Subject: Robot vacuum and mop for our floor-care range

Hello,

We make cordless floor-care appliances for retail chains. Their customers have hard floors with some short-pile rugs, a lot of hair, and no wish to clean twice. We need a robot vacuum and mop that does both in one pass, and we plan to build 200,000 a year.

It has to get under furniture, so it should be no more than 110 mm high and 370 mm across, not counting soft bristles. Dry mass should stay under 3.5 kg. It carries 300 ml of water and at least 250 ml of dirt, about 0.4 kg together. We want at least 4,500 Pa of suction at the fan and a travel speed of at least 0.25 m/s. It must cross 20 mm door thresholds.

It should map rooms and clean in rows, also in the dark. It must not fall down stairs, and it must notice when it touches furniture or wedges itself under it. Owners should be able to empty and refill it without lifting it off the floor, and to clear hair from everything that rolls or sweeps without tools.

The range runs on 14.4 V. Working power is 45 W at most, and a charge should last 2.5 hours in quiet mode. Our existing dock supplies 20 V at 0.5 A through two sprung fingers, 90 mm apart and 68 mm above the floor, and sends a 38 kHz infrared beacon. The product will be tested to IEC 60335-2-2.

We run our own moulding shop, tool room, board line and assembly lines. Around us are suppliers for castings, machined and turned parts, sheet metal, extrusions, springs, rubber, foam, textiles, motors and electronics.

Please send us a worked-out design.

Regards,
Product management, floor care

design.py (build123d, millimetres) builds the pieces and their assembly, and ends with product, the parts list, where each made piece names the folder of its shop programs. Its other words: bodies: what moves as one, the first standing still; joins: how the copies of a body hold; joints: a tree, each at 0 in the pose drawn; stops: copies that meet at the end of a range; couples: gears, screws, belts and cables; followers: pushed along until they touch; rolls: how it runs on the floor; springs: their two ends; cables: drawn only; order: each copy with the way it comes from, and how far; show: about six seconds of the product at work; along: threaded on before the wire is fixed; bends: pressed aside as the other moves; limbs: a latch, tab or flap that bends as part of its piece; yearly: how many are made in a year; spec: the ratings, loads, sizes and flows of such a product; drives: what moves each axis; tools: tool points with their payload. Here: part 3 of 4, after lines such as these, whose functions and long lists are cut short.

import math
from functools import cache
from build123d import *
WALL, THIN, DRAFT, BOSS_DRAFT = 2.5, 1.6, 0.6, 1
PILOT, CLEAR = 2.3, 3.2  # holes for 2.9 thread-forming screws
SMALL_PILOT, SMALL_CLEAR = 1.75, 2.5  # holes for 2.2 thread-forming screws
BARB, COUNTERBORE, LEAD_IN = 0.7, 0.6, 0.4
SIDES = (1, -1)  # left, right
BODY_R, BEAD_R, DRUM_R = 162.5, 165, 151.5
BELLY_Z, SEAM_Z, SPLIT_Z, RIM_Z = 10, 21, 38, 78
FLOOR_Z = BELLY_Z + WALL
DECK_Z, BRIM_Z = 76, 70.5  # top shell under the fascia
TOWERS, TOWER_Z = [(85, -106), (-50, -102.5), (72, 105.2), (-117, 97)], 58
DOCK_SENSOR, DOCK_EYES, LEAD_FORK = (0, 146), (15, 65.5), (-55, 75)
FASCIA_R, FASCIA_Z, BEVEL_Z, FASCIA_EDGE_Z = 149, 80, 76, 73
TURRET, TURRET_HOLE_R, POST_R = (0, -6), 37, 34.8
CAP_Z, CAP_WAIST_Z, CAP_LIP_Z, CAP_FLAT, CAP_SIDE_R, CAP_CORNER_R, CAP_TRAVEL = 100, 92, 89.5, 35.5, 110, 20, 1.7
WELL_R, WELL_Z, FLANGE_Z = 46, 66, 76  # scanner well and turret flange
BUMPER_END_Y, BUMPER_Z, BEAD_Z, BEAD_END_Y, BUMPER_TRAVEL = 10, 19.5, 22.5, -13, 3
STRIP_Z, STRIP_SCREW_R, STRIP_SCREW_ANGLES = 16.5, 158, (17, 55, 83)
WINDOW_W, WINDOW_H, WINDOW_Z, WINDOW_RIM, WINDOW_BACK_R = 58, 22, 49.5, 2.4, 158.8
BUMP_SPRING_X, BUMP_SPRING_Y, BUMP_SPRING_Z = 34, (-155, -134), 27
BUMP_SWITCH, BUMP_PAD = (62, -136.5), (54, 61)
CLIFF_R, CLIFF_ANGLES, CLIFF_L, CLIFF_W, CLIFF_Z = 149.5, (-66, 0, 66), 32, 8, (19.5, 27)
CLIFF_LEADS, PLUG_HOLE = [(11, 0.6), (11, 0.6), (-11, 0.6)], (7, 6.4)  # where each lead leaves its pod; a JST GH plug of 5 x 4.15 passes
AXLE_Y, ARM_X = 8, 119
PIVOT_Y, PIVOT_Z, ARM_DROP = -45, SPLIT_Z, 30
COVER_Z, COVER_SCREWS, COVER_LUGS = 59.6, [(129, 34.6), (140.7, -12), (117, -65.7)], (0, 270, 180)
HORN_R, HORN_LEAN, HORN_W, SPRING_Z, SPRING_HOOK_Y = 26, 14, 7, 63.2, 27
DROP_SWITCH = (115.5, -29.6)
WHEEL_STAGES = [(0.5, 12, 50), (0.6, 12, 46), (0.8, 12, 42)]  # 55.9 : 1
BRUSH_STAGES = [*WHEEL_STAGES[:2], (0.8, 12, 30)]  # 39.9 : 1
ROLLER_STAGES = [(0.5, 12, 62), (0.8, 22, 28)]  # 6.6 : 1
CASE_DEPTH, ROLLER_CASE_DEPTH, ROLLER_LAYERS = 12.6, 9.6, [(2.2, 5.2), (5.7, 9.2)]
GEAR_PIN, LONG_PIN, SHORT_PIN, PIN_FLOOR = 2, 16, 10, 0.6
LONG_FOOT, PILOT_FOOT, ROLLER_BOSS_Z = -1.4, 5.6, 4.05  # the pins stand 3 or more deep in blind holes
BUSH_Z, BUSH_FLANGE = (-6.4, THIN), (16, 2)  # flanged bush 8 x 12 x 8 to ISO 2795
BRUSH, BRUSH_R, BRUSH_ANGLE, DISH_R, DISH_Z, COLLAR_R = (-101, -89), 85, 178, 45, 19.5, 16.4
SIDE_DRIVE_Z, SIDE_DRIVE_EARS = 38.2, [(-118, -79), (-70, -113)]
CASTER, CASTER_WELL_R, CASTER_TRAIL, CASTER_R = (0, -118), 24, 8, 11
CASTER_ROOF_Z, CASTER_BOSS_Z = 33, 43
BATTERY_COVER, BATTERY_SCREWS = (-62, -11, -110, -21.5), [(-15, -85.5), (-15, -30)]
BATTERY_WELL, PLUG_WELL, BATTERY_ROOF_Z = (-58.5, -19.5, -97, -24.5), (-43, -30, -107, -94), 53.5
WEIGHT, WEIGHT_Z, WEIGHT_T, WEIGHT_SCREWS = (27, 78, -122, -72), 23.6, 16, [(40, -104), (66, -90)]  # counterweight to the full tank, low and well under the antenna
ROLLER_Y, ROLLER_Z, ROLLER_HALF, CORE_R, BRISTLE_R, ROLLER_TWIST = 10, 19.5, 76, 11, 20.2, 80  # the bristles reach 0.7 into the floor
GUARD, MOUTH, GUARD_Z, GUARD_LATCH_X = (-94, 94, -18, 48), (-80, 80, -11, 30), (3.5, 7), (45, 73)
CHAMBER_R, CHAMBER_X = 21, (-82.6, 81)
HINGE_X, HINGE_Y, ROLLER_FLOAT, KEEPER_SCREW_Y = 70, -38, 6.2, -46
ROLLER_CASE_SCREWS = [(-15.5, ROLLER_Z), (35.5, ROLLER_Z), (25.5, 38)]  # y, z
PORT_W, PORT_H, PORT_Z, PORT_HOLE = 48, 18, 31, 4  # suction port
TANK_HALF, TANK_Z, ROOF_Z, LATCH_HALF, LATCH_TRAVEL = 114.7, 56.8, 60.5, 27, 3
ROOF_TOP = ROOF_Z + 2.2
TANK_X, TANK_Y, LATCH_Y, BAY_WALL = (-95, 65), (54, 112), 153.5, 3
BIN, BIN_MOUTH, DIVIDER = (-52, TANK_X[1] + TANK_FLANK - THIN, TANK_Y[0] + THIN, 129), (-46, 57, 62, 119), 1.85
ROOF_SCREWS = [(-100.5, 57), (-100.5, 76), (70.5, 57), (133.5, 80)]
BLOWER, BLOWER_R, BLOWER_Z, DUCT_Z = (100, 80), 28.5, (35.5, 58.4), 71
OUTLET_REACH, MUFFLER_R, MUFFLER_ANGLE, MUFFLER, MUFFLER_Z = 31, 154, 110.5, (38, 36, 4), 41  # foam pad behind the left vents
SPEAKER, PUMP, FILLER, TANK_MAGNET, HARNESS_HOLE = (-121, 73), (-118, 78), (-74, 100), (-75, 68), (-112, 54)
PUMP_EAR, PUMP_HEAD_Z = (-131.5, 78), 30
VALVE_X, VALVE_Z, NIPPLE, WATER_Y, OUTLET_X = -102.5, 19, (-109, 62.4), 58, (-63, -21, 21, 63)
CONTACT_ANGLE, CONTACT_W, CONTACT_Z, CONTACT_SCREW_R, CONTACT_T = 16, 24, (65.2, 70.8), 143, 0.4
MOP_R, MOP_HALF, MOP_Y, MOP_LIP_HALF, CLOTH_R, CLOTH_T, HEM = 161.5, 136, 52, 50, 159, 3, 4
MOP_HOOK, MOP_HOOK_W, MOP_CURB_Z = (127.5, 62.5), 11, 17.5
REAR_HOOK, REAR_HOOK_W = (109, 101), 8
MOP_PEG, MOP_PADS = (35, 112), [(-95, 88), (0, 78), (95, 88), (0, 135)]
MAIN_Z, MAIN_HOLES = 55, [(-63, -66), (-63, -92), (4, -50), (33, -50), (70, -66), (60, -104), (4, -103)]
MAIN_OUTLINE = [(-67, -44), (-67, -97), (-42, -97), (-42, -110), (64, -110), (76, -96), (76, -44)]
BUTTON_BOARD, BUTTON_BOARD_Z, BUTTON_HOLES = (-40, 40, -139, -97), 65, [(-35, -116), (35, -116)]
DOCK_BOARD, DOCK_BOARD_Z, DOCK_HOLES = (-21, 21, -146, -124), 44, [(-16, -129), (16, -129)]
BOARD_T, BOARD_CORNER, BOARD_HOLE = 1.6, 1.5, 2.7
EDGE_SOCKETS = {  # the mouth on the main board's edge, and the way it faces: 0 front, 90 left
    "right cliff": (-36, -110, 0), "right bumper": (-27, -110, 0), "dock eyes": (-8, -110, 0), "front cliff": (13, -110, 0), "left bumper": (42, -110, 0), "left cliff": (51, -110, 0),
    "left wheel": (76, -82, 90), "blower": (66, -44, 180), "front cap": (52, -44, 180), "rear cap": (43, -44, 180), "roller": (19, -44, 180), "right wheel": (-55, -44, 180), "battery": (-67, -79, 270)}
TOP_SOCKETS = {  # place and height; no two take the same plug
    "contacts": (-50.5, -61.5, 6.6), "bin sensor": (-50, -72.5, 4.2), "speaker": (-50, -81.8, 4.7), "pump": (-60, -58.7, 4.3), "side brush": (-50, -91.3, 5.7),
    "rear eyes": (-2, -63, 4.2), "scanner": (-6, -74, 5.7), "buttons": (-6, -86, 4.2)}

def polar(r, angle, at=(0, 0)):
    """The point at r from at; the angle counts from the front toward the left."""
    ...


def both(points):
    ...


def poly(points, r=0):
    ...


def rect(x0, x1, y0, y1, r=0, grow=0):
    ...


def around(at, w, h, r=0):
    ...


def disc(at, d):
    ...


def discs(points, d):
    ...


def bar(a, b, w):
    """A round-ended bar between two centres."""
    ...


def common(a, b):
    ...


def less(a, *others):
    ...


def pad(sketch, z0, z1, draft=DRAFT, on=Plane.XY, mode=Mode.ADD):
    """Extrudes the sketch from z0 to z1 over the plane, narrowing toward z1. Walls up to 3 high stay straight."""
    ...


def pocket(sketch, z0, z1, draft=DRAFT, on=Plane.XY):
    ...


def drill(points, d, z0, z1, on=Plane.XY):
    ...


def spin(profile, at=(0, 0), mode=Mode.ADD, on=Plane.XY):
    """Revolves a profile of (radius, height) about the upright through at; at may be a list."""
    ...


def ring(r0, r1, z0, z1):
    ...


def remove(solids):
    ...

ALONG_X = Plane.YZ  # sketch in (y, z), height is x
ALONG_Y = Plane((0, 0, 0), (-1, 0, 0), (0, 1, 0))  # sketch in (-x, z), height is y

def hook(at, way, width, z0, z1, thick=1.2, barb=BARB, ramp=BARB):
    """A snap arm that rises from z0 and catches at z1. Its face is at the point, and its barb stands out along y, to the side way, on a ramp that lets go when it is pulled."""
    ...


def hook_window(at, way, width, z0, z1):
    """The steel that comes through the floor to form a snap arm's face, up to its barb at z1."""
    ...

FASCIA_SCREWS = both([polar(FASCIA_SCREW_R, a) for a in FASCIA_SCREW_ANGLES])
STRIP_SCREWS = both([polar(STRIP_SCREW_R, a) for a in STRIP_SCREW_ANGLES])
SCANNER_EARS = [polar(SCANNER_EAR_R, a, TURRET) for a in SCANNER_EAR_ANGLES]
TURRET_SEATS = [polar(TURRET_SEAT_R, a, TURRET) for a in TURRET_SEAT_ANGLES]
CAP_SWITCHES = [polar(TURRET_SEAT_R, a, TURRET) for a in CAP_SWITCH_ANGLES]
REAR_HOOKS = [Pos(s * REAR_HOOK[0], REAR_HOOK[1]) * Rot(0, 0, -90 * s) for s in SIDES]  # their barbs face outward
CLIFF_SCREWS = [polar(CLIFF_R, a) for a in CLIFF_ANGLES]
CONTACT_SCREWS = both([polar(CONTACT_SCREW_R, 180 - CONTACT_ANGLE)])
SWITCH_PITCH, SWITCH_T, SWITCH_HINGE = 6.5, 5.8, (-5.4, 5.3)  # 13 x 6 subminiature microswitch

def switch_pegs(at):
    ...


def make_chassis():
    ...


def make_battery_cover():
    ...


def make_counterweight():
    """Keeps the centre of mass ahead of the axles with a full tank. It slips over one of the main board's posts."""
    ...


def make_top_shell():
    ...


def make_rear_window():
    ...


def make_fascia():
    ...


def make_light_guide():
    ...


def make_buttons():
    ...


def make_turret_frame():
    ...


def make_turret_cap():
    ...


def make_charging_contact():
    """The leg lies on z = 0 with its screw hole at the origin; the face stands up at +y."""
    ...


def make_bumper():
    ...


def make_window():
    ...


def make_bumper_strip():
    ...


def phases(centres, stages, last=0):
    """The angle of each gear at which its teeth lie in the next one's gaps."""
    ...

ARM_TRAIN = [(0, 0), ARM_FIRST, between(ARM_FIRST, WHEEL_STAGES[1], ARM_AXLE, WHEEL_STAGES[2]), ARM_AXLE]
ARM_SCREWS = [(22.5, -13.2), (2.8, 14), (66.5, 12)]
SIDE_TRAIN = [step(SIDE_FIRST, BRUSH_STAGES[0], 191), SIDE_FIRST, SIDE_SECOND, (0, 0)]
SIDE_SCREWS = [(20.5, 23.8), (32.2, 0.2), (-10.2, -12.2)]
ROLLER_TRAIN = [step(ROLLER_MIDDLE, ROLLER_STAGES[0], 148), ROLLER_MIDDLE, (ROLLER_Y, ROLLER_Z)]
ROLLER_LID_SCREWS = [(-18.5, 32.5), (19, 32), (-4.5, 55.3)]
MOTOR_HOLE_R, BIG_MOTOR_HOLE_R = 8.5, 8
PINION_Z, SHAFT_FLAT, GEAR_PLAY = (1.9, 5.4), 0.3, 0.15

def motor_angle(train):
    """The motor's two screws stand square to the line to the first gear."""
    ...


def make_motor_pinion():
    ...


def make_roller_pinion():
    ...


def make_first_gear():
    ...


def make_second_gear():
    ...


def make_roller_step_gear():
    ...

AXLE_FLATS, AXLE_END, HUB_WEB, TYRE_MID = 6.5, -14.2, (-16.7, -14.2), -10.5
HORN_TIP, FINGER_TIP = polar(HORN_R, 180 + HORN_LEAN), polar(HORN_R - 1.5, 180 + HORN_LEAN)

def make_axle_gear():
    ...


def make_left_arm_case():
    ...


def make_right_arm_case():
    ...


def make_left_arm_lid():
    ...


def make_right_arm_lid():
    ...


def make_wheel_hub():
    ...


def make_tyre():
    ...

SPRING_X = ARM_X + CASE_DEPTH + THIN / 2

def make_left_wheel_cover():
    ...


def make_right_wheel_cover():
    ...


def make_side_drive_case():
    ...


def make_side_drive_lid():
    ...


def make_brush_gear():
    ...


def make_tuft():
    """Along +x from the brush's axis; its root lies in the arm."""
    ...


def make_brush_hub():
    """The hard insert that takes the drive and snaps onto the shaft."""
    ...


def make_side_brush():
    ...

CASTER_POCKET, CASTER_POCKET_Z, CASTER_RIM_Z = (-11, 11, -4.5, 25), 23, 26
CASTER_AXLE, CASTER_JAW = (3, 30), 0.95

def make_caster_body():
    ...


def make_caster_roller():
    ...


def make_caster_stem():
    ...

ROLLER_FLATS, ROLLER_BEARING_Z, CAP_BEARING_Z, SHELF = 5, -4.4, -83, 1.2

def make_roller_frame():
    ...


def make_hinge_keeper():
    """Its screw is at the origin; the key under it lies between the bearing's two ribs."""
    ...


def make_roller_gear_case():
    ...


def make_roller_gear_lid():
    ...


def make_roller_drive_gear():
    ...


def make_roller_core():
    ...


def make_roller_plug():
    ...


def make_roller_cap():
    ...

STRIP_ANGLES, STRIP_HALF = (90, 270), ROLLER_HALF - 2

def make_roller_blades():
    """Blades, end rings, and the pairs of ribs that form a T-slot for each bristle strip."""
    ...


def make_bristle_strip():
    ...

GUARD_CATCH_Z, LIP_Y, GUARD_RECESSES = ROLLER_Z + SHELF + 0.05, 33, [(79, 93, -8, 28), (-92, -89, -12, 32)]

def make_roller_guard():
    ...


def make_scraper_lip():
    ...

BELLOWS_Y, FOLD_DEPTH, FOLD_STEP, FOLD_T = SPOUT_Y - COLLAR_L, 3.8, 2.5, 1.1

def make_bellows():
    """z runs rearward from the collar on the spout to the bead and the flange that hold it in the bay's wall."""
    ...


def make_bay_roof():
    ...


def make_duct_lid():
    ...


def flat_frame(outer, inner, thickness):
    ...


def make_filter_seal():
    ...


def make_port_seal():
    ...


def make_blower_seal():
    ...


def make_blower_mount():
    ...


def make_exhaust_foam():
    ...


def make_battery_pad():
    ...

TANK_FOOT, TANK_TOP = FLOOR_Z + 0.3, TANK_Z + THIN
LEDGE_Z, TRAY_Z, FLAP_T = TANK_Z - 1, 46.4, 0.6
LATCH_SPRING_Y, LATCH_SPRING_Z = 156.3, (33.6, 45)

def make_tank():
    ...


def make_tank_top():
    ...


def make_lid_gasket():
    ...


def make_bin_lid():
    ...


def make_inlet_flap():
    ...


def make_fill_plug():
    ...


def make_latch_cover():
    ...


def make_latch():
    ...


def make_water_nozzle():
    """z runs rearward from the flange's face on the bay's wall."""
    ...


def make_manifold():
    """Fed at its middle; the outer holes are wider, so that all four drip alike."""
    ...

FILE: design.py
# ---------------------------------------------------------------- mop
PLATE_Z = CLOTH_T + 0.5
MOP_HOOKS, MOP_CATCH_Z = both([MOP_HOOK]), MOP_CURB_Z - 0.1


def mop_plan(t):
    face = common(disc((0, 0), 2 * (MOP_R - t)), rect(t - MOP_HALF, MOP_HALF - t, MOP_Y + t, 170))
    return face.fillet_2d(5 - t, face.vertices())


def cloth_plan(t):
    face = common(disc((0, 0), 2 * (CLOTH_R - t)), rect(t - MOP_HALF + 3, MOP_HALF - 3 - t, MOP_Y + 3 + t, 170))
    return less(face.fillet_2d(7 - t, face.vertices()), disc((0, CLOTH_R + 15), 2 * (20 + t)))


def make_mop_plate():
    with BuildPart() as part:
        pad(mop_plan(0), PLATE_Z, BELLY_Z)
        pad(common(disc((0, 0), 2 * BEAD_R), poly([(-MOP_LIP_HALF - 4, 147), (MOP_LIP_HALF + 4, 147), (MOP_LIP_HALF - 4, 167), (4 - MOP_LIP_HALF, 167)])), PLATE_Z, PLATE_Z + 3)  # the lip that pulls it off
        pocket(mop_plan(2), BELLY_Z, PLATE_Z + WALL)
        # Ribs that bear on the chassis, locating pegs, hooks and water holes
        reach = lambda v: math.sqrt((MOP_R - 1) ** 2 - v * v)
        pad([rect(x - 0.8, x + 0.8, 68, reach(x)) for x in range(-105, 106, 35)] + [rect(-min(reach(y), MOP_HALF - 1), min(reach(y), MOP_HALF - 1), y - 0.8, y + 0.8) for y in (68, 90, 112, 134)], PLATE_Z + WALL - 0.1, BELLY_Z)
        spin([(0, PLATE_Z + 1), (1.62, PLATE_Z + 1), (1.5, BELLY_Z + 1.6), (1.1, BELLY_Z + 2.2), (0, BELLY_Z + 2.2)], both([MOP_PEG]))
        for at in MOP_HOOKS:
            add(hook(at, 1, MOP_HOOK_W, PLATE_Z + WALL - 0.1, MOP_CATCH_Z))
            remove(hook_window(at, 1, MOP_HOOK_W, 0, MOP_CATCH_Z))
        for at in REAR_HOOKS:
            add(at * hook((0, 0), 1, REAR_HOOK_W, PLATE_Z + WALL - 0.1, MOP_CATCH_Z))
            remove(at * hook_window((0, 0), 1, REAR_HOOK_W, 0, MOP_CATCH_Z))
        drill([(x, WATER_Y) for x in OUTLET_X], 4.8, PLATE_Z, PLATE_Z + WALL)
    return part.part


def make_mop_cloth():
    return flat_frame(cloth_plan(HEM), None, CLOTH_T)


def make_mop_hem():
    return flat_frame(cloth_plan(0), cloth_plan(HEM), CLOTH_T)


# ---------------------------------------------------------------- boards and springs
def board(outline, holes):
    with BuildPart() as part:
        pad(outline, 0, BOARD_T)
        drill(holes, BOARD_HOLE, 0, BOARD_T)
    return part.part


def make_main_board():
    return board(poly(MAIN_OUTLINE, BOARD_CORNER), MAIN_HOLES)


def make_button_board():
    return board(rect(*BUTTON_BOARD, BOARD_CORNER), BUTTON_HOLES)


def make_dock_board():
    return board(rect(*DOCK_BOARD, BOARD_CORNER), DOCK_HOLES)


WHEEL_SPRING_Y = (PIVOT_Y + HORN_TIP[0] + HORN_W / 2 + 0.8, SPRING_HOOK_Y - 4.5)
SPRINGS = {  # wire, outside, fitted length, free length, active coils
    "wheel": (0.8, 6.4, round(WHEEL_SPRING_Y[1] - WHEEL_SPRING_Y[0], 1), 42, 38),
    "bumper": (0.45, 6, BUMP_SPRING_Y[1] - BUMP_SPRING_Y[0], 26, 10),
    "turret": (0.3, 4.7, FLANGE_Z - WELL_Z, 12.5, 7),
    "latch": (0.45, 4.5, LATCH_SPRING_Z[1] - LATCH_SPRING_Z[0], 14, 8),
}


def tube(bore, outside, z0, z1):
    with BuildPart() as part:
        spin(ring(bore / 2, outside / 2, z0, z1))
    return part.part


def coil(name):
    wire, outside, fitted, _, _ = SPRINGS[name]
    return tube(outside - 2 * wire, outside, 0, fitted)


def make_wheel_spring():
    return coil("wheel")


def make_bumper_spring():
    return coil("bumper")


def make_turret_spring():
    return coil("turret")


def make_latch_spring():
    return coil("latch")


# ---------------------------------------------------------------- bought parts
MOTOR_THREAD_L = 4.2


def screw(d, length, head_d, head_h, point):
    with BuildPart() as part:
        spin([(0, -length), (0.1 * d if point else 0.38 * d, -length), (d / 2, (0.8 if point else 0.12) * d - length), (d / 2, 0), (head_d / 2, 0), (head_d / 2, 0.55 * head_h), (0.33 * head_d, head_h), (0, head_h)])
        pocket([around((0, 0), 0.55 * head_d, 0.12 * head_d), around((0, 0), 0.12 * head_d, 0.55 * head_d)], head_h, 0.4 * head_h)
    return part.part


def pin(d, length):
    with BuildPart() as part:
        spin([(0, 0), (0.4 * d, 0), (d / 2, 0.1 * d), (d / 2, length - 0.1 * d), (0.4 * d, length), (0, length)])
    return part.part


def can_motor(d, length, boss_d, shaft, hole_r, thread, encoder=False):
    """Its face is on z = 0 and the can below; an encoder board with its socket sits on the tail."""
    with BuildPart() as part:
        spin([(shaft / 2, 1.5), (boss_d / 2, 1.5), (boss_d / 2, 0), (d / 2 - 0.6, 0), (d / 2, -0.6), (d / 2, -length), (shaft / 2, -length)])
        drill([(hole_r, 0), (-hole_r, 0)], thread, -MOTOR_THREAD_L, 0)
        if encoder:
            spin(ring(2, d / 2 - 0.4, -length - 1.2, -length))
            pad(around((0, 9), 9, 4), -length - 1.2, -length - 5, 0)
        else:
            pad([around((0, s * (d / 2 - 3)), 2.4, 0.5) for s in SIDES], -length, -length - 3, 0)
    return part.part


def motor_shaft(d, length, encoder=False):
    tail = -length - (4.5 if encoder else 0)
    with BuildPart() as part:
        spin([(0, tail), (d / 2, tail), (d / 2, 5.4), (d / 2 - 0.2, 5.6), (0, 5.6)])
        pocket(rect(-2, SHAFT_FLAT - d / 2, -2, 2), PINION_Z[0], 5.6, 0)
        if encoder:
            spin(ring(0, 5.5, -length - 4.5, -length - 2))
    return part.part


def make_axle_bush():
    (z0, z1), (flange, t) = BUSH_Z, BUSH_FLANGE
    with BuildPart() as part:
        spin([(4, z0), (flange / 2, z0), (flange / 2, z0 + t), (6, z0 + t), (6, z1 - 0.3), (5.7, z1), (4.2, z1), (4, z1 - 0.2)])
    return part.part


def make_switch_case():
    with BuildPart() as part:
        pad(rect(-6.4, 6.4, -1.5, 5), 0, SWITCH_T, 0)
        pad([rect(x - 0.6, x + 0.6, -5, -1.5) for x in (-5.08, 0, 5.08)], 2.7, 3.1)
        drill(switch_pegs((0, 0)), 2, 0, SWITCH_T)
    return part.part


def make_switch_lever():
    with BuildPart() as part:
        pad([Pos(*SWITCH_HINGE) * Rot(0, 0, 12.5) * rect(0, 10.8, -0.15, 0.15), disc(SWITCH_HINGE, 0.6)], 1.3, 4.5, 0)
    return part.part


def make_e_clip():
    with BuildPart() as part:
        spin(ring(1.6, 3.5, 0, 0.6))
        pocket(poly([(0, 1.35), (4, 1.8), (4, -1.8), (0, -1.35)]), 0, 0.6)
    return part.part


def make_cliff_sensor():
    with BuildPart() as part:
        pad(around((0, 0), CLIFF_L, CLIFF_W, 1.5), *CLIFF_Z, 0)
        pocket(around((0, 0), CLIFF_L - 2, CLIFF_W - 2, 1), CLIFF_Z[0], CLIFF_Z[0] + 0.5)
        pad(discs([(-7, 0), (7, 0)], 5) + [around((0, 0), 1, CLIFF_W - 2)], CLIFF_Z[0] + 0.5, CLIFF_Z[0])
        drill([(0, 0)], 2, CLIFF_Z[1] - 4.5, CLIFF_Z[1])
    return part.part


def make_dock_sensor():
    x, z = DOCK_EYES
    with BuildPart() as part:
        pad(around((0, 0), 2 * x + 10, 7, 1), 0, 4.6, 0)
        pad(discs(both([(x, z - ROOF_TOP)]), 3), 3.5, 5, 0, ALONG_Y)
    return part.part


SCANNER_MOTOR = (-45, -8.5)


def make_scanner_base():
    under = WELL_Z - WALL
    with BuildPart() as part:
        spin([(0, 54), (34, 54), (34, under - 1), (31.5, under - 1), (31.5, 75.5), (8, 75.5), (8, 66), (0, 66)], TURRET)
        pad([bar(TURRET, ear, 8) for ear in SCANNER_EARS], under - 2, under)
        pad(bar(TURRET, SCANNER_MOTOR, 26), 58, under - 1, 0)  # belt housing
        pad(disc(SCANNER_MOTOR, 24.4), 47.5, 58, 0)
        pad(around((-6, -40), 8, 4), 58, 62, 0)  # socket
        drill(SCANNER_EARS, CLEAR, under - 2, under)
    return part.part


def make_scanner_head():
    with BuildPart() as part:
        spin([(0, 66), (7.95, 66), (7.95, 76), (30.5, 76), (30.5, 91), (28.5, 93), (0, 93)], TURRET)
        pocket([around((-11, 84.5), 12, 7, 2), around((12, 84.5), 7, 7, 3)], TURRET[1] - 32, TURRET[1] - 23, 0, ALONG_Y)
    return part.part


def make_blower_housing():
    low, high = BLOWER_Z
    with BuildPart() as part:
        spin([(0, 17), (17, 17), (17, low), (BLOWER_R, low), (BLOWER_R, high), (0, high)])
        pad(rect(0, OUTLET_REACH, -28, -10), low, high, 0)
        spin([(0, 22), (1.5, 22), (1.5, low + 1.5), (BLOWER_R - 1.5, low + 1.5), (BLOWER_R - 1.5, high - 2), (13, high - 2), (13, high), (0, high)], mode=Mode.SUBTRACT)
        pocket(rect(0, OUTLET_REACH, -26.5, -11.5), low + 1.5, high - 2, 0)
        pad(around((-14, -26), 9, 5), 44, 49, 0)  # socket
    return part.part


def make_blower_impeller():
    low, high = BLOWER_Z
    with BuildPart() as part:
        spin([(0, 22), (1.5, 22), (1.5, low + 3), (23, low + 3), (23, low + 4.2), (5, low + 4.2), (0, low + 10)])
        pad([Rot(0, 0, 40 * k) * bar((10, 0), (20, 9.5), 1) for k in range(9)], low + 4, high - 3, 0)
    return part.part


PUMP_TOP, PUMP_PORT_X = 38, 4


def make_pump():
    ear = (PUMP_EAR[0] - PUMP[0], 0)
    with BuildPart() as part:
        spin(ring(0, 8, FLOOR_Z + 0.5, PUMP_HEAD_Z))
        pad(around((0, 0), 17, 17, 3), PUMP_HEAD_Z, PUMP_TOP, 0)
        pad(bar((0, 0), ear, 6), PUMP_HEAD_Z, PUMP_HEAD_Z + THIN)
        drill([ear], SMALL_CLEAR, PUMP_HEAD_Z, PUMP_HEAD_Z + THIN)
        pad(discs(both([(PUMP_PORT_X, 0)]), 2.4), PUMP_TOP, PUMP_TOP + 4, 0)
    return part.part


def make_tank_valve():
    with BuildPart() as part:
        spin([(1.8, -0.6), (4.4, -0.6), (4.4, 0), (3.8, 0), (3.8, 1.9), (4.2, 1.9), (3.4, 3.6), (3.4, 5.4), (0.9, 5.4), (0.9, 4.6), (1.25, 4.6), (1.25, 0.4)])
    return part.part


def make_speaker():
    with BuildPart() as part:
        spin([(0, 1.6), (12, 0.3), (12, 0), (14, 0), (14, 1.6), (11, 3.2), (6.75, 3.2), (6.75, 5), (0, 5)])
    return part.part


def block(w, l, h, r=0):
    with BuildPart() as part:
        pad(around((0, 0), w, l, r), 0, h, 0)
    return part.part


PACK_SOCKET, PACK_SOCKET_Z = (2.5, -39), 15


def make_battery():
    with BuildPart() as part:
        pad(around((0, 18.5), 37, 37, 9), -35, 35, 0, ALONG_Y)
        pad(around(PACK_SOCKET, 10, 8), 5, PACK_SOCKET_Z, 0)
    return part.part


def make_filter():
    x0, x1, y0, y1 = BIN_MOUTH
    with BuildPart() as part:
        pad(rect(*BIN_MOUTH, 1, -1.8), TANK_TOP, TRAY_Z + THIN + 0.4)
        pocket([rect(x0 + 5 + 4 * k, x0 + 7.4 + 4 * k, y0 + 5, y1 - 5) for k in range(24)], TANK_TOP, TRAY_Z + 4, 0)
    return part.part


# ---------------------------------------------------------------- where everything stands
FLIP, HOME = Rot(180, 0, 0), Location()
REARWARD = Rot(-90, 0, 0)  # lays a piece's z along +y
ARMS = [Plane((s * ARM_X, PIVOT_Y, PIVOT_Z), (0, s, 0), (s, 0, 0)).location for s in SIDES]
ARM_TRAINS = [[(s * u, v) for u, v in ARM_TRAIN] for s in SIDES]
SIDE_DRIVE = Pos(*BRUSH, SIDE_DRIVE_Z) * FLIP
ROLLER_CASE = ALONG_X.offset(CHAMBER_X[1]).location
ROLLER_ANGLE = 90
ROLLER = ALONG_X.location * Pos(ROLLER_Y, ROLLER_Z) * Rot(0, 0, ROLLER_ANGLE)
SIDE_BRUSH = Pos(*BRUSH) * Rot(0, 0, BRUSH_ANGLE)
TRAINS = [(ARMS[0], ARM_TRAINS[0], WHEEL_STAGES, 0), (ARMS[1], ARM_TRAINS[1], WHEEL_STAGES, 0), (SIDE_DRIVE, SIDE_TRAIN, BRUSH_STAGES, -BRUSH_ANGLE), (ROLLER_CASE, ROLLER_TRAIN, ROLLER_STAGES, ROLLER_ANGLE)]
GEARS = [[base * Pos(*c) * Rot(0, 0, a) for c, a in zip(train, phases(train, stages, last))] for base, train, stages, last in TRAINS]
MOTORS = [base * Pos(*train[0]) * Rot(0, 0, motor_angle(train)) for base, train, _, _ in TRAINS]
NOZZLE_Y = TANK_Y[1] - BAY_WALL - 0.3
PORT_SEAL = Pos(0, TANK_Y[0] - 1.5 - (PORT_Z - BELLY_Z) * math.tan(math.radians(DRAFT)), PORT_Z) * Rot(DRAFT - 90, 0, 0)
PACK = Pos(sum(BATTERY_WELL[:2]) / 2, sum(BATTERY_WELL[2:]) / 2, FLOOR_Z + 0.8)
WHEEL_MOTOR_L, SIDE_MOTOR_L, ROLLER_MOTOR_L = 30.8, 18.5, 37.8
OVER = Pos(0, 0, SWITCH_T) * FLIP
SWITCHES = [Pos(*BUMP_SWITCH, SEAM_Z + WALL) * Rot(0, 0, 180), Pos(-BUMP_SWITCH[0], BUMP_SWITCH[1], SEAM_Z + WALL) * OVER,
            Pos(*DROP_SWITCH, COVER_Z) * OVER, Pos(-DROP_SWITCH[0], DROP_SWITCH[1], COVER_Z) * Rot(0, 0, 180),
            *[Pos(x, y + SWITCH_T / 2, WELL_Z + 1.5) * Rot(90, 0, 0) for x, y in CAP_SWITCHES]]
CONTACTS = [Pos(*p, CONTACT_Z[0]) * Rot(0, 0, -s * CONTACT_ANGLE) for p, s in zip(CONTACT_SCREWS, SIDES)]


def down(points, z, base=HOME):
    return [base * Pos(*p, z) for p in points]


def up(points, z, base=HOME):
    return [base * Pos(*p, z) * FLIP for p in points]


SEATS = {
    "Screw": {"towers": up(TOWERS, TOWER_Z - WALL), "roof": down(ROOF_SCREWS, ROOF_TOP), "covers": down(both(COVER_SCREWS), SPLIT_Z + WALL),
              "battery": up(BATTERY_SCREWS, BELLY_Z + 0.8), "scanner": up(SCANNER_EARS, WELL_Z - WALL - 2),
              "left hub": up([(0, 0)], HUB_WEB[0], GEARS[0][3]), "right hub": up([(0, 0)], HUB_WEB[0], GEARS[1][3])},
    "Small screw": {"fascia": up(FASCIA_SCREWS, BRIM_Z - WALL + COUNTERBORE), "strip": up(STRIP_SCREWS, STRIP_Z + 1.7), "contacts": up(CONTACT_SCREWS, CONTACT_Z[0]),
                    "button board": up(BUTTON_HOLES, BUTTON_BOARD_Z), "main board": down(MAIN_HOLES, MAIN_Z + BOARD_T), "dock board": down(DOCK_HOLES, DOCK_BOARD_Z + BOARD_T),
                    "side drive": down(SIDE_DRIVE_EARS, SIDE_DRIVE_Z), "keepers": down(both([(HINGE_X, KEEPER_SCREW_Y)]), ROLLER_Z + 2.7 + WALL - COUNTERBORE),
                    "left lid": down(ARM_SCREWS, CASE_DEPTH + THIN, ARMS[0]), "right lid": down([(-u, v) for u, v in ARM_SCREWS], CASE_DEPTH + THIN, ARMS[1]),
                    "side lid": down(SIDE_SCREWS, CASE_DEPTH + THIN, SIDE_DRIVE), "roller lid": down(ROLLER_LID_SCREWS, ROLLER_CASE_DEPTH + THIN, ROLLER_CASE),
                    "roller case": down(ROLLER_CASE_SCREWS, THIN, ROLLER_CASE), "pump": down([PUMP_EAR], PUMP_HEAD_Z + THIN)},
    "Weight screw": {"counterweight": down(WEIGHT_SCREWS, WEIGHT_Z + WEIGHT_T)},
    "Sensor screw": {"cliff sensors": down(CLIFF_SCREWS, CLIFF_Z[1] + THIN)},
    "Motor screw": {name: down(both([(MOTOR_HOLE_R, 0)]), THIN, at) for name, at in zip(("left motor", "right motor", "side motor"), MOTORS)},
    "Roller motor screw": {"roller motor": down(both([(BIG_MOTOR_HOLE_R, 0)]), THIN, MOTORS[3])},
    "Gear pin": {"left pins": down(ARM_TRAINS[0][1:3], LONG_FOOT, ARMS[0]), "right pins": down(ARM_TRAINS[1][1:3], LONG_FOOT, ARMS[1]), "side pins": down(SIDE_TRAIN[1:3], LONG_FOOT, SIDE_DRIVE)},
    "Short gear pin": {"roller pins": down(ROLLER_TRAIN[1:2], PIN_FLOOR, ROLLER_CASE), "side pins": down(SIDE_TRAIN[3:], PILOT_FOOT, SIDE_DRIVE)},
}


def seats(piece):
    return [at for group in SEATS[piece].values() for at in group]


def named(*roles):
    """The copies that stand in these seats."""
    return [f"{piece}-{k}" for piece, groups in SEATS.items() for k, role in enumerate((r for r, g in groups.items() for _ in g), 1) if role in roles]


def copies(piece, count):
    return [f"{piece}-{k}" for k in range(1, count + 1)]


def xyz(place, *point):
    return [round(v, 3) for v in (place * Pos(*point or (0, 0, 0))).position]


if __name__ == "__main__":
    big_screw, small_screw, motor_screw, roller_screw = screw(2.9, 9.5, 5.5, 2.4, True), screw(2.2, 6.5, 4.2, 1.8, True), screw(2, 4, 4, 1.6, False), screw(2.5, 5, 5, 2.1, False)
    sensor_screw, weight_screw = screw(2, 5, 4, 1.6, False), screw(4.2, 25, 8, 3.5, True)
    motor_pinion, first_gear, second_gear, axle_gear, gear_pin, short_pin = make_motor_pinion(), make_first_gear(), make_second_gear(), make_axle_gear(), pin(GEAR_PIN, LONG_PIN), pin(GEAR_PIN, SHORT_PIN)
    wheel_motor, wheel_shaft = can_motor(24.4, WHEEL_MOTOR_L, 6, 2, MOTOR_HOLE_R, 2, True), motor_shaft(2, WHEEL_MOTOR_L, True)
    hub, tyre, bush, wheel_spring = make_wheel_hub(), make_tyre(), make_axle_bush(), make_wheel_spring()
    switch_case, switch_lever, cliff_sensor, contact = make_switch_case(), make_switch_lever(), make_cliff_sensor(), make_charging_contact()
    tuft, bristles, keeper, bumper_spring, turret_spring, tape = make_tuft(), make_bristle_strip(), make_hinge_keeper(), make_bumper_spring(), make_turret_spring(), block(40, 16, 0.5)
    assembly = Compound(children=[
        HOME * make_chassis(),  # Chassis-1
        HOME * make_top_shell(),  # Top shell-1
        HOME * make_rear_window(),  # Rear window-1
        HOME * make_fascia(),  # Fascia-1
        HOME * make_light_guide(),  # Light guide-1
        HOME * make_buttons(),  # Buttons-1
        HOME * make_turret_frame(),  # Turret frame-1
        HOME * make_turret_cap(),  # Turret cap-1
        *[at * turret_spring for at in down(TURRET_SEATS, WELL_Z)],  # Turret spring
        HOME * make_scanner_base(),  # Scanner base-1
        HOME * make_scanner_head(),  # Scanner head-1
        *[at * contact for at in CONTACTS],  # Charging contact
        HOME * make_bumper(),  # Bumper-1
        HOME * make_window(),  # Window-1
        HOME * make_bumper_strip(),  # Bumper strip-1
        *[Pos(s * BUMP_SPRING_X, BUMP_SPRING_Y[0], BUMP_SPRING_Z) * REARWARD * bumper_spring for s in SIDES],  # Bumper spring
        *[at * switch_case for at in SWITCHES],  # Switch case
        *[at * switch_lever for at in SWITCHES],  # Switch lever
        *[Rot(0, 0, a) * Pos(0, -CLIFF_R) * cliff_sensor for a in CLIFF_ANGLES],  # Cliff sensor
        ARMS[0] * make_left_arm_case(),  # Left arm case-1
        ARMS[1] * make_right_arm_case(),  # Right arm case-1
        ARMS[0] * make_left_arm_lid(),  # Left arm lid-1
        ARMS[1] * make_right_arm_lid(),  # Right arm lid-1
        HOME * make_left_wheel_cover(),  # Left wheel cover-1
        HOME * make_right_wheel_cover(),  # Right wheel cover-1
        *[at * wheel_motor for at in MOTORS[:2]],  # Wheel motor
        *[g[0] * wheel_shaft for g in GEARS[:2]],  # Wheel motor shaft
        *[g[0] * motor_pinion for g in GEARS[:3]],  # Motor pinion
        *[g[1] * first_gear for g in GEARS[:3]],  # First gear
        *[g[2] * second_gear for g in GEARS[:3]],  # Second gear
        *[g[3] * axle_gear for g in GEARS[:2]],  # Axle gear
        *[g[3] * bush for g in GEARS[:2]],  # Axle bush
        *[g[3] * hub for g in GEARS[:2]],  # Wheel hub
        *[g[3] * tyre for g in GEARS[:2]],  # Tyre
        *[Pos(s * SPRING_X, WHEEL_SPRING_Y[0], SPRING_Z) * REARWARD * wheel_spring for s in SIDES],  # Wheel spring
        SIDE_DRIVE * make_side_drive_case(),  # Side drive case-1
        SIDE_DRIVE * make_side_drive_lid(),  # Side drive lid-1
        MOTORS[2] * can_motor(24.4, SIDE_MOTOR_L, 6, 2, MOTOR_HOLE_R, 2),  # Side motor-1
        GEARS[2][0] * motor_shaft(2, SIDE_MOTOR_L),  # Side motor shaft-1
        GEARS[2][3] * make_brush_gear(),  # Brush gear-1
        SIDE_BRUSH * make_brush_hub(),  # Brush hub-1
        SIDE_BRUSH * make_side_brush(),  # Side brush-1
        *[SIDE_BRUSH * Rot(0, 0, 120 * k) * tuft for k in range(3)],  # Tuft
        Pos(*CASTER) * make_caster_body(),  # Caster body-1
        Pos(*CASTER, CASTER_POCKET_Z) * make_caster_stem(),  # Caster stem-1
        Pos(*CASTER, CASTER_BOSS_Z + 0.17) * make_e_clip(),  # Caster clip-1
        Pos(-CASTER_AXLE[1] / 2, CASTER[1] + CASTER_TRAIL, CASTER_R) * Rot(0, 90, 0) * pin(*CASTER_AXLE),  # Caster axle-1
        Pos(0, CASTER[1] + CASTER_TRAIL, CASTER_R) * Rot(0, 90, 0) * make_caster_roller(),  # Caster roller-1
        HOME * make_roller_frame(),  # Roller frame-1
        *[at * keeper for at in down(both([(HINGE_X, KEEPER_SCREW_Y)]), ROLLER_Z + 2.7)],  # Hinge keeper
        ROLLER_CASE * make_roller_gear_case(),  # Roller gear case-1
        ROLLER_CASE * make_roller_gear_lid(),  # Roller gear lid-1
        MOTORS[3] * can_motor(27.7, ROLLER_MOTOR_L, 10, 2.3, BIG_MOTOR_HOLE_R, 2.5),  # Roller motor-1
        GEARS[3][0] * motor_shaft(2.3, ROLLER_MOTOR_L),  # Roller motor shaft-1
        GEARS[3][0] * make_roller_pinion(),  # Roller pinion-1
        GEARS[3][1] * make_roller_step_gear(),  # Roller step gear-1
        GEARS[3][2] * make_roller_drive_gear(),  # Roller drive gear-1
        GEARS[3][2] * Pos(0, 0, ROLLER_BEARING_Z) * tube(6, 8.2, 0, 5),  # Drive bearing inner-1
        GEARS[3][2] * Pos(0, 0, ROLLER_BEARING_Z) * tube(8.3, 13, 0, 5),  # Drive bearing outer-1

        ROLLER * make_roller_core(),  # Roller core-1
        ROLLER * make_roller_blades(),  # Roller blades-1
        *[ROLLER * Rot(0, 0, a) * bristles for a in STRIP_ANGLES],  # Bristle strip
        ROLLER * make_roller_plug(),  # Roller plug-1
        ROLLER * Pos(0, 0, CAP_BEARING_Z) * pin(3, 14),  # Roller pin-1
        ROLLER * Pos(0, 0, CAP_BEARING_Z) * tube(3, 4.3, 0, 3),  # Cap bearing inner-1
        ROLLER * Pos(0, 0, CAP_BEARING_Z) * tube(4.4, 7, 0, 3),  # Cap bearing outer-1
        ROLLER * make_roller_cap(),  # Roller cap-1
        HOME * make_roller_guard(),  # Roller guard-1
        Pos(0, LIP_Y + 0.5, GUARD_Z[0] + 2.2 - 5) * Rot(90, 0, 0) * make_scraper_lip(),  # Scraper lip-1
        Pos(0, BELLOWS_Y, PORT_Z) * REARWARD * make_bellows(),  # Bellows-1
        PORT_SEAL * make_port_seal(),  # Port seal-1
        HOME * make_bay_roof(),  # Bay roof-1
        HOME * make_duct_lid(),  # Duct lid-1
        Pos(0, 0, ROOF_Z - 3) * make_filter_seal(),  # Filter seal-1
        Pos(*BLOWER, ROOF_Z - 3) * make_blower_seal(),  # Blower seal-1
        Pos(*BLOWER, BLOWER_Z[0] - 3) * make_blower_mount(),  # Blower mount-1
        Pos(*BLOWER) * make_blower_housing(),  # Blower housing-1
        Pos(*BLOWER) * make_blower_impeller(),  # Blower impeller-1
        Rot(0, 0, MUFFLER_ANGLE) * Pos(0, (MUFFLER_Z - BELLY_Z) * math.tan(math.radians(DRAFT)) - MUFFLER_R, MUFFLER_Z) * Rot(90 - DRAFT, 0, 0) * make_exhaust_foam(),  # Exhaust foam-1
        Pos(*SPEAKER, ROOF_TOP) * make_speaker(),  # Speaker-1
        Pos(*TANK_MAGNET, ROOF_TOP) * block(12, 9, 2.5),  # Bin sensor-1
        Pos(*DOCK_SENSOR, ROOF_TOP) * make_dock_sensor(),  # Dock sensor-1
        Pos(*PUMP) * make_pump(),  # Pump-1
        Pos(VALVE_X, NOZZLE_Y, VALVE_Z) * REARWARD * make_water_nozzle(),  # Water nozzle-1
        HOME * make_manifold(),  # Manifold-1
        HOME * make_tank(),  # Tank-1
        HOME * make_tank_top(),  # Tank top-1
        Pos(VALVE_X, TANK_Y[1] + 0.4, VALVE_Z) * REARWARD * make_tank_valve(),  # Tank valve-1
        Pos(*TANK_MAGNET, TANK_TOP - 3) * tube(0, 6, 0, 3),  # Tank magnet-1
        Pos(*FILLER, TANK_TOP) * make_fill_plug(),  # Fill plug-1
        Pos(0, BIN[2] + 0.385 + FLAP_T, PORT_Z - 11) * Rot(90 + DRAFT, 0, 0) * make_inlet_flap(),  # Inlet flap-1
        Pos(0, 0, LEDGE_Z) * make_lid_gasket(),  # Lid gasket-1
        HOME * make_bin_lid(),  # Bin lid-1
        Pos(sum(BIN_MOUTH[:2]) / 2, sum(BIN_MOUTH[2:]) / 2, TRAY_Z + THIN) * block(98.6, 52.6, 0.4, 1),  # Mesh-1
        HOME * make_filter(),  # Filter-1
        HOME * make_latch_cover(),  # Latch cover-1
        HOME * make_latch(),  # Latch-1
        Pos(0, LATCH_SPRING_Y, LATCH_SPRING_Z[0]) * make_latch_spring(),  # Latch spring-1
        HOME * make_mop_plate(),  # Mop plate-1
        *[at * tape for at in down(MOP_PADS, CLOTH_T)],  # Hook tape
        HOME * make_mop_cloth(),  # Mop cloth-1
        HOME * make_mop_hem(),  # Mop hem-1
        PACK * make_battery(),  # Battery-1
        Pos(sum(BATTERY_WELL[:2]) / 2, sum(BATTERY_WELL[2:]) / 2 + 3, BATTERY_ROOF_Z - 3.8) * make_battery_pad(),  # Battery pad-1
        HOME * make_battery_cover(),  # Battery cover-1
        Pos(0, 0, WEIGHT_Z) * make_counterweight(),  # Counterweight-1
        Pos(0, 0, MAIN_Z) * make_main_board(),  # Main board-1
        Pos(0, 0, BUTTON_BOARD_Z) * make_button_board(),  # Button board-1
        Pos(0, 0, DOCK_BOARD_Z) * make_dock_board(),  # Dock board-1
        *[at * big_screw for at in seats("Screw")],  # Screw
        *[at * small_screw for at in seats("Small screw")],  # Small screw
        *[at * weight_screw for at in seats("Weight screw")],  # Weight screw
        *[at * sensor_screw for at in seats("Sensor screw")],  # Sensor screw
        *[at * motor_screw for at in seats("Motor screw")],  # Motor screw
        *[at * roller_screw for at in seats("Roller motor screw")],  # Roller motor screw
        *[at * gear_pin for at in seats("Gear pin")],  # Gear pin
        *[at * short_pin for at in seats("Short gear pin")],  # Short gear pin
    ])


# ---------------------------------------------------------------- the product
X, Y, Z, NX, NY, NZ = [1, 0, 0], [0, 1, 0], [0, 0, 1], [-1, 0, 0], [0, -1, 0], [0, 0, -1]
BLACK, GREY, SMOKED, NATURAL = "#1c1c1e plastic", "#3c3d40 plastic", "#2a2b2e plastic", "white plastic"
ACETAL = "acetal (POM)"
CORE_COLOURS = ["red", "black", "yellow", "white", "blue", "green", "orange"]


def made(material, finish, *names, **more):
    return {n: {"folder": n.lower().replace(" ", "_"), "material": material, "finish": finish, **more} for n in names}


def unit(name, material, finish, grams, **more):
    return {"bought": name, "material": material, "finish": finish, "grams": grams, **more}


def face_threads(r, d, pitch):
    return [{"male": False, "d": d, "pitch": pitch, "from": [s * r, 0, 0], "to": [s * r, 0, -MOTOR_THREAD_L]} for s in SIDES]


def hinge(name, on, at, axis, **more):
    return {"name": name, "type": "hinge", "on": on, "moves": name, "at": list(at), "axis": axis, **more}


def slide(name, on, at, axis, travel, **more):
    return {"name": name, "type": "slide", "on": on, "moves": name, "at": list(at), "axis": axis, "range": [0, travel], **more}


def put(what, way=None, travel=30, **more):
    return {"put": [what] if isinstance(what, str) else what, **({"from": way, "travel": travel} if way else {}), **more}


def group(name, *steps):
    return {"group": name, "steps": list(steps)}


def meshes(joints, gears, stages):
    """Each gear of a train follows the next one toward the output."""
    return [{"follows": joints[k], "drive": joints[k + 1], "ratio": -z2 / z1, "between": [gears[k], gears[k + 1]]} for k, (_, z1, z2) in enumerate(stages)]


def plug(name, aside=0):
    """Where a lead enters its socket on the main board, and the way it goes in."""
    if name in TOP_SOCKETS:
        return "frame", (TOP_SOCKETS[name][0], TOP_SOCKETS[name][1] + aside, MAIN_Z + BOARD_T + TOP_SOCKETS[name][2]), NZ
    *at, facing = EDGE_SOCKETS[name]
    return "frame", (*polar(aside, facing + 90, at), MAIN_Z + BOARD_T + 2.2), [round(v) for v in (*polar(-1, facing), 0)]


def lead(d, colour, first, via, last):
    """A cable from one end (body, point, way) through points on the frame to the other."""
    points = [Vector(*p) for p in (first[1], *via, last[1])]
    bends = [("frame", b, ((b - a).normalized() + (c - b).normalized()).normalized()) for a, b, c in zip(points, points[1:], points[2:])]
    return {"d": d, "finish": f"{colour} rubber", "through": [[body, *[[round(v, 3) for v in row] for row in rows]] for body, *rows in (first, *bends, last)]}


def bundle(cores, d, first, via, last):
    """The wires of one plug, laid side by side round a common route."""
    route, radius, across = lead(d, "black", first, via, last)["through"], 0.52 * d / math.sin(math.pi / cores), Vector(*(X if first[2][2] else Z))
    wires = [{"d": d, "finish": f"{colour} rubber", "through": []} for colour in CORE_COLOURS[:cores]]
    along = Vector(*first[2])
    for body, point, way in route:
        last_way, along = along, Vector(*way).normalized()
        across -= (last_way + along) * (across.dot(along) / (1 + last_way.dot(along)))
        for k, wire in enumerate(wires):
            u, v = polar(radius, 360 * k / cores + 90)
            wire["through"].append([body, [round(c, 3) for c in Vector(*point) + across * v + along.cross(across) * u], way])
    return wires


def cliff_lead(k):
    return "frame", xyz(Rot(0, 0, CLIFF_ANGLES[k]) * Pos(0, -CLIFF_R), *CLIFF_LEADS[k], CLIFF_Z[1]), Z


def switch_lead(k, way):
    return "frame", xyz(SWITCHES[k], 0, -5, SWITCH_T / 2), way


def contact_lead(k):
    return "frame", xyz(CONTACTS[k], 0, -4, CONTACT_T / 2), [*polar(1, -SIDES[k] * CONTACT_ANGLE), 0]


WHEEL_MOTOR = "brushed DC motor 370 with D shaft and Hall encoder, 14.4 V 6 W, 5600 rpm, 4 mN m"
SIDE_MOTOR, ROLLER_MOTOR = "brushed DC motor 310 with D shaft, 14.4 V 1.5 W, 7500 rpm, 1.2 mN m", "brushed DC motor RS-385 with short D shaft, 14.4 V 15 W, 9500 rpm, 9.8 mN m"
SCANNER, FAN = "360 degree laser scanner with belt drive and motor, 5 V 2 W", "brushless fan motor with driver, impeller and volute, 14.4 V 30 W, 5300 Pa"
SWITCH = "miniature lever microswitch 12.8 x 6.5 x 5.8, 30 V 0.1 A"
HANDS = [("left", "Left", 1, X, NX), ("right", "Right", 2, NX, X)]  # name, piece name, copy, outward, inward
LEVERS = ["left bump lever", "right bump lever", "left drop lever", "right drop lever", "front cap lever", "rear cap lever"]
ROLLER_JOINTS, ROLLER_GEARS = ["roller motor", "roller step gear", "roller"], ["Roller pinion-1", "Roller step gear-1", "Roller drive gear-1"]
SIDE_JOINTS, SIDE_GEARS = ["side motor", "side first gear", "side second gear", "side brush"], ["Motor pinion-3", "First gear-3", "Second gear-3", "Brush gear-1"]


def wheel_joints(hand):
    return [f"{hand} motor", f"{hand} first gear", f"{hand} second gear", f"{hand} wheel"]


def wheel_gears(n):
    return [f"Motor pinion-{n}", f"First gear-{n}", f"Second gear-{n}", f"Axle gear-{n}"]


def switch(n):
    return [f"Switch case-{n}", f"Switch lever-{n}"]


def wheel_module(hand, name, n, out, inward):
    return [group(f"{hand} wheel", put(f"Wheel hub-{n}"), put(f"Tyre-{n}", in_place="poured")),
            group(f"{hand} module", put(f"{name} arm case-1"), put(f"Axle bush-{n}", inward), put([f"Wheel motor-{n}", f"Wheel motor shaft-{n}"], inward, 50), put(named(f"{hand} motor"), out), put(named(f"{hand} pins"), out),
                  *[put(g, out, 40) for g in wheel_gears(n)], put(f"{name} arm lid-1", out), put(named(f"{hand} lid"), out), put(f"@{hand} wheel", inward, 40), put(named(f"{hand} hub"), inward)),
            put(f"@{hand} module", Z, 90), put(f"{name} wheel cover-1", Z, 60), put(switch(n + 2), Z), put(f"Wheel spring-{n}", Z)]


product = {
    "name": "Robot vacuum and mop",
    "yearly": 200000,
    "pieces": {
        **made("PC-ABS", BLACK, "Chassis", "Top shell", "Bumper", "Bumper strip"),
        **made("ABS", BLACK, "Battery cover", "Left wheel cover", "Right wheel cover", "Wheel hub", "Side drive case", "Roller frame", "Roller core",
               "Roller plug", "Roller guard", "Bay roof", "Duct lid", "Manifold", "Mop plate", "Latch", "Brush hub", "Water nozzle"),
        **made("ABS", GREY, "Fascia"), **made("PC-ABS", "#2e2f32 plastic", "Turret frame", "Turret cap"), **made("ABS", SMOKED, "Tank", "Tank top", "Bin lid", "Latch cover"),
        **made("PC", GREY, "Buttons"), **made("PC", NATURAL, "Light guide"), **made("PC", "#0b0b0d plastic", "Window", "Rear window"),
        **made("PA6-GF30", BLACK, "Left arm case", "Right arm case", "Left arm lid", "Right arm lid", "Side drive lid", "Roller gear case", "Roller gear lid"),
        **made(ACETAL, NATURAL, "Motor pinion", "Second gear", "Roller pinion", "Roller drive gear"), **made("PA6", NATURAL, "First gear", "Axle gear", "Brush gear", "Roller step gear"),
        **made(ACETAL, BLACK, "Caster body", "Roller cap", "Hinge keeper"), **made("PA6", BLACK, "Caster roller"),
        **made("TPE", "black rubber", "Tyre", "Side brush", "Roller blades", "Bellows"), **made("silicone", "grey rubber", "Fill plug"), **made("rubber EPDM", "black rubber", "Scraper lip", "Inlet flap", "Blower mount"),
        **made("foam", "black foam", "Filter seal", "Blower seal", "Port seal", "Lid gasket", "Exhaust foam", "Battery pad"),
        **made("fabric", "light grey fabric", "Mop cloth"), **made("fabric", "white fabric", "Mop hem"),  # drawn as pressed on the floor: their free pile is thicker
        **made("brass C260", "nickel", "Charging contact"), **made("cold-heading steel C10C", "zinc steel", "Caster stem"), **made("mild steel S235", "zinc steel", "Counterweight"),
        **made("stainless steel 304", "stainless steel", "Wheel spring", "Bumper spring", "Turret spring", "Latch spring"), **made("FR4", "green", "Main board", "Button board", "Dock board"),
        "Wheel motor": unit(WHEEL_MOTOR, "steel", "zinc steel", 56, threads=face_threads(MOTOR_HOLE_R, 2, 0.4)), "Wheel motor shaft": unit(WHEEL_MOTOR, "steel", "steel", 2),
        "Side motor": unit(SIDE_MOTOR, "steel", "zinc steel", 29, threads=face_threads(MOTOR_HOLE_R, 2, 0.4)), "Side motor shaft": unit(SIDE_MOTOR, "steel", "steel", 0.6),
        "Roller motor": unit(ROLLER_MOTOR, "steel", "zinc steel", 75, threads=face_threads(BIG_MOTOR_HOLE_R, 2.5, 0.45)), "Roller motor shaft": unit(ROLLER_MOTOR, "steel", "steel", 1.4),
        "Scanner base": unit(SCANNER, "PC-ABS", BLACK, 105), "Scanner head": unit(SCANNER, "PC-ABS", BLACK, 50),
        "Blower housing": unit(FAN, "PBT", BLACK, 125), "Blower impeller": unit(FAN, "PBT", BLACK, 20),
        "Switch case": unit(SWITCH, "PBT", "black plastic", 0.5), "Switch lever": unit(SWITCH, "stainless steel 301", "stainless steel", 0.1),
        "Battery": unit("lithium-ion pack of four 18650 cells, 14.4 V 2600 mAh, with protection board, thermistor and socket", "PVC", "blue plastic", 200),
        "Pump": unit("micro diaphragm water pump with anti-siphon valve, 5 V 0.5 W", "PP", NATURAL, 22), "Tank valve": unit("self-closing check valve coupling, 2 mm bore", "silicone", "grey rubber", 0.3),
        "Cliff sensor": unit("infrared reflective cliff sensor module 3.3 V, with M2 insert", "PC", "#141416 plastic", 3, threads=[{"male": False, "d": 2, "pitch": 0.4, "from": [0, 0, CLIFF_Z[1]], "to": [0, 0, CLIFF_Z[1] - 4.5]}]),
        "Dock sensor": unit("twin infrared receiver module 3.3 V, 38 kHz", "PC", "#141416 plastic", 1.6), "Bin sensor": unit("Hall switch module 3.3 V", "FR4", "green", 0.5),  # the Hall switch reads the tank's magnet through the roof
        "Speaker": unit("film-cone voice speaker, 28 across, 8 ohm 1 W", "steel", "zinc steel", 5.5),
        "Filter": unit("pleated H11 filter with foam edge, 99 x 53 x 10", "paper", "white", 10), "Mesh": unit("nylon filter mesh, 99 x 53", "PA6", "grey plastic", 0.8),
        "Tuft": unit("nylon bristle tuft, 47 long", "nylon bristle", "black plastic", 0.5, flexible=True), "Bristle strip": unit("nylon strip brush on a flat backing, 9 high", "nylon bristle", "#333335 plastic", 3, flexible=True),
        "Hook tape": unit("hook-and-loop pad 40 x 16, one half self-adhesive", "fabric", "black fabric", 0.4),
        "Axle bush": unit("flanged sintered bronze bush 8 x 12 x 8, flange 16 x 2, knurled outside for plastics", "sintered bronze", "bronze", 4.6), "Tank magnet": {"bought": "MAGNET 6x3"},
        "Drive bearing inner": {"bought": "BEARING 686"}, "Drive bearing outer": {"bought": "BEARING 686"}, "Cap bearing inner": {"bought": "BEARING 683"}, "Cap bearing outer": {"bought": "BEARING 683"},
        "Gear pin": {"bought": "ISO2338 2x16"}, "Short gear pin": {"bought": "ISO2338 2x10"}, "Caster clip": {"bought": "DIN6799 3.2"},
        "Roller pin": unit("knurled pin 3 x 14", "stainless steel 303", "stainless steel", 0.8),  # knurled at one end, drawn plain
        "Caster axle": unit("plain pin 3 x 30", "stainless steel 303", "stainless steel", 1.7),
        "Screw": {"bought": "TAPPING 2.9x9.5", "finish": "blackened steel"}, "Small screw": {"bought": "TAPPING 2.2x6.5", "finish": "blackened steel"}, "Weight screw": {"bought": "TAPPING 4.2x25"},
        "Motor screw": {"bought": "ISO7045 M2x4"}, "Roller motor screw": {"bought": "ISO7045 M2.5x5"}, "Sensor screw": {"bought": "ISO7045 M2x5"},  # each with a patch of thread locker
    },
    "bodies": {
        "frame": ["Chassis-1"],
        **{body: members for hand, name, n, _, _ in HANDS for body, members in {
            f"{hand} arm": [f"{name} arm case-1", f"{name} arm lid-1", f"Wheel motor-{n}", f"Axle bush-{n}", *named(f"{hand} motor", f"{hand} pins", f"{hand} lid")],
            f"{hand} motor": [f"Wheel motor shaft-{n}", f"Motor pinion-{n}"], f"{hand} first gear": [f"First gear-{n}"], f"{hand} second gear": [f"Second gear-{n}"],
            f"{hand} wheel": [f"Axle gear-{n}", f"Wheel hub-{n}", f"Tyre-{n}", *named(f"{hand} hub")]}.items()},
        "side motor": ["Side motor shaft-1", "Motor pinion-3"], "side first gear": ["First gear-3"], "side second gear": ["Second gear-3"],
        "side brush": ["Brush gear-1", "Brush hub-1", "Side brush-1", *copies("Tuft", 3)],
        "roller frame": ["Roller frame-1", "Roller gear case-1", "Roller gear lid-1", "Roller motor-1", "Drive bearing outer-1", "Cap bearing outer-1", "Roller cap-1", "Roller guard-1", "Scraper lip-1",
                         *named("roller lid", "roller case", "roller motor", "roller pins")],
        "roller motor": ["Roller motor shaft-1", "Roller pinion-1"], "roller step gear": ["Roller step gear-1"],
        "roller": ["Roller core-1", "Roller drive gear-1", "Drive bearing inner-1", "Cap bearing inner-1", "Roller blades-1", *copies("Bristle strip", 2), "Roller plug-1", "Roller pin-1"],
        "caster": ["Caster body-1", "Caster stem-1", "Caster clip-1", "Caster axle-1"], "caster roller": ["Caster roller-1"],
        "bumper": ["Bumper-1", "Window-1", "Bumper strip-1", *named("strip")], "turret": ["Turret frame-1", "Turret cap-1"], "scanner": ["Scanner head-1"], "fan": ["Blower impeller-1"],
        "tank": ["Tank-1", "Tank top-1", "Tank valve-1", "Tank magnet-1", "Fill plug-1", "Inlet flap-1", "Lid gasket-1", "Bin lid-1", "Mesh-1", "Filter-1", "Latch cover-1", "Latch spring-1"], "latch": ["Latch-1"],
        **{name: [f"Switch lever-{k}"] for k, name in enumerate(LEVERS, 1)},
    },
    "joins": [
        *[j for hand, name, n, _, _ in HANDS for j in [[f"Axle bush-{n}", f"{name} arm case-1", "press"], [f"Motor pinion-{n}", f"Wheel motor shaft-{n}", "press"], [f"Tyre-{n}", f"Wheel hub-{n}", "overmould"],
                                                       [f"Switch case-{n}", "Chassis-1", "press"], [f"Switch case-{n + 2}", f"{name} wheel cover-1", "press"], *[[p, f"{name} arm case-1", "press"] for p in named(f"{hand} pins")]]],
        *[[p, "Side drive case-1", "press"] for p in named("side pins")], ["Motor pinion-3", "Side motor shaft-1", "press"], ["Brush hub-1", "Brush gear-1", "snap"], *[[t, "Side brush-1", "overmould"] for t in ("Brush hub-1", *copies("Tuft", 3))],
        ["Roller pinion-1", "Roller motor shaft-1", "press"], [*named("roller pins"), "Roller gear case-1", "press"], ["Drive bearing outer-1", "Roller gear case-1", "press"], ["Drive bearing inner-1", "Roller drive gear-1", "press"],
        ["Roller blades-1", "Roller core-1", "overmould"], *[j for b in copies("Bristle strip", 2) for j in ([b, "Roller blades-1", "snap"], [b, "Roller core-1", "glue"])], ["Roller plug-1", "Roller core-1", "weld"], ["Roller pin-1", "Roller plug-1", "press"],
        ["Cap bearing inner-1", "Roller pin-1", "press"], ["Cap bearing outer-1", "Roller cap-1", "press"], ["Roller guard-1", "Roller frame-1", "snap"], ["Scraper lip-1", "Roller guard-1", "glue"],
        ["Bellows-1", "Chassis-1", "press"], ["Port seal-1", "Chassis-1", "glue"], ["Blower mount-1", "Chassis-1", "glue"],
        ["Caster stem-1", "Caster body-1", "press"], ["Caster axle-1", "Caster body-1", "snap"], ["Caster clip-1", "Caster stem-1", "snap"],
        ["Water nozzle-1", "Chassis-1", "glue"], ["Manifold-1", "Chassis-1", "weld"], ["Battery pad-1", "Chassis-1", "glue"],
        ["Duct lid-1", "Bay roof-1", "weld"], *[[p, "Bay roof-1", "glue"] for p in ("Filter seal-1", "Blower seal-1", "Speaker-1", "Bin sensor-1", "Dock sensor-1")], ["Exhaust foam-1", "Chassis-1", "glue"],
        *[[f"Switch case-{n}", "Top shell-1", "press"] for n in (5, 6)], ["Light guide-1", "Fascia-1", "glue"], ["Turret cap-1", "Turret frame-1", "weld"], ["Window-1", "Bumper-1", "glue"], ["Rear window-1", "Top shell-1", "glue"],
        ["Tank top-1", "Tank-1", "weld"], ["Latch cover-1", "Tank-1", "weld"], ["Tank valve-1", "Tank-1", "press"], ["Tank magnet-1", "Tank top-1", "glue"], ["Fill plug-1", "Tank top-1", "press"], ["Lid gasket-1", "Tank top-1", "glue"],
        ["Inlet flap-1", "Tank-1", "glue"], ["Bin lid-1", "Tank top-1", "snap"],  # the flap is glued along its upper edge only
        ["Filter-1", "Bin lid-1", "press"],  # by its foam edge, which is drawn squeezed
        ["Mop plate-1", "Chassis-1", "snap"], ["Mop hem-1", "Mop cloth-1", "sew"], *[j for t in copies("Hook tape", len(MOP_PADS)) for j in ([t, "Mop plate-1", "glue"], [t, "Mop cloth-1", "sew"])],  # each pad's two halves part, so the cloth peels off
    ],
    "joints": [
        *[j for hand, _, n, _, _ in HANDS for j in [hinge(f"{hand} arm", "frame", xyz(ARMS[n - 1]), NX, range=[0, ARM_DROP], lifted=True), *[hinge(name, f"{hand} arm", xyz(at), X) for name, at in zip(wheel_joints(hand), GEARS[n - 1])]]],
        *[hinge(name, "frame", xyz(at), Z) for name, at in zip(SIDE_JOINTS, GEARS[2])],
        hinge("roller frame", "frame", (0, HINGE_Y, ROLLER_Z), X, range=[0, ROLLER_FLOAT]), *[hinge(name, "roller frame", xyz(at), X) for name, at in zip(ROLLER_JOINTS, GEARS[3])],
        hinge("caster", "frame", (*CASTER, CASTER_ROOF_Z), Z), hinge("caster roller", "caster", (0, CASTER[1] + CASTER_TRAIL, CASTER_R), X),
        hinge("scanner", "frame", (*TURRET, DECK_Z), Z), hinge("fan", "frame", (*BLOWER, BLOWER_Z[0]), Z),
        slide("bumper", "frame", (0, -BODY_R, WINDOW_Z), Y, BUMPER_TRAVEL),  # it also floats sideways up the V of its guides
        slide("turret", "frame", (*TURRET, FASCIA_Z), NZ, CAP_TRAVEL),  # it also rocks back on its two pins
        slide("tank", "frame", (0, TANK_Y[1], PORT_Z), Y, 115, comes_out=True, after={"latch": LATCH_TRAVEL}), slide("latch", "tank", (0, 158, 50), NZ, LATCH_TRAVEL),
        *[hinge(name, "frame", xyz(at, *SWITCH_HINGE, SWITCH_T / 2), [round(a - b) for a, b in zip(xyz(at), xyz(at, 0, 0, 1))], range=[0, 10.5]) for name, at in zip(LEVERS, SWITCHES)],
    ],
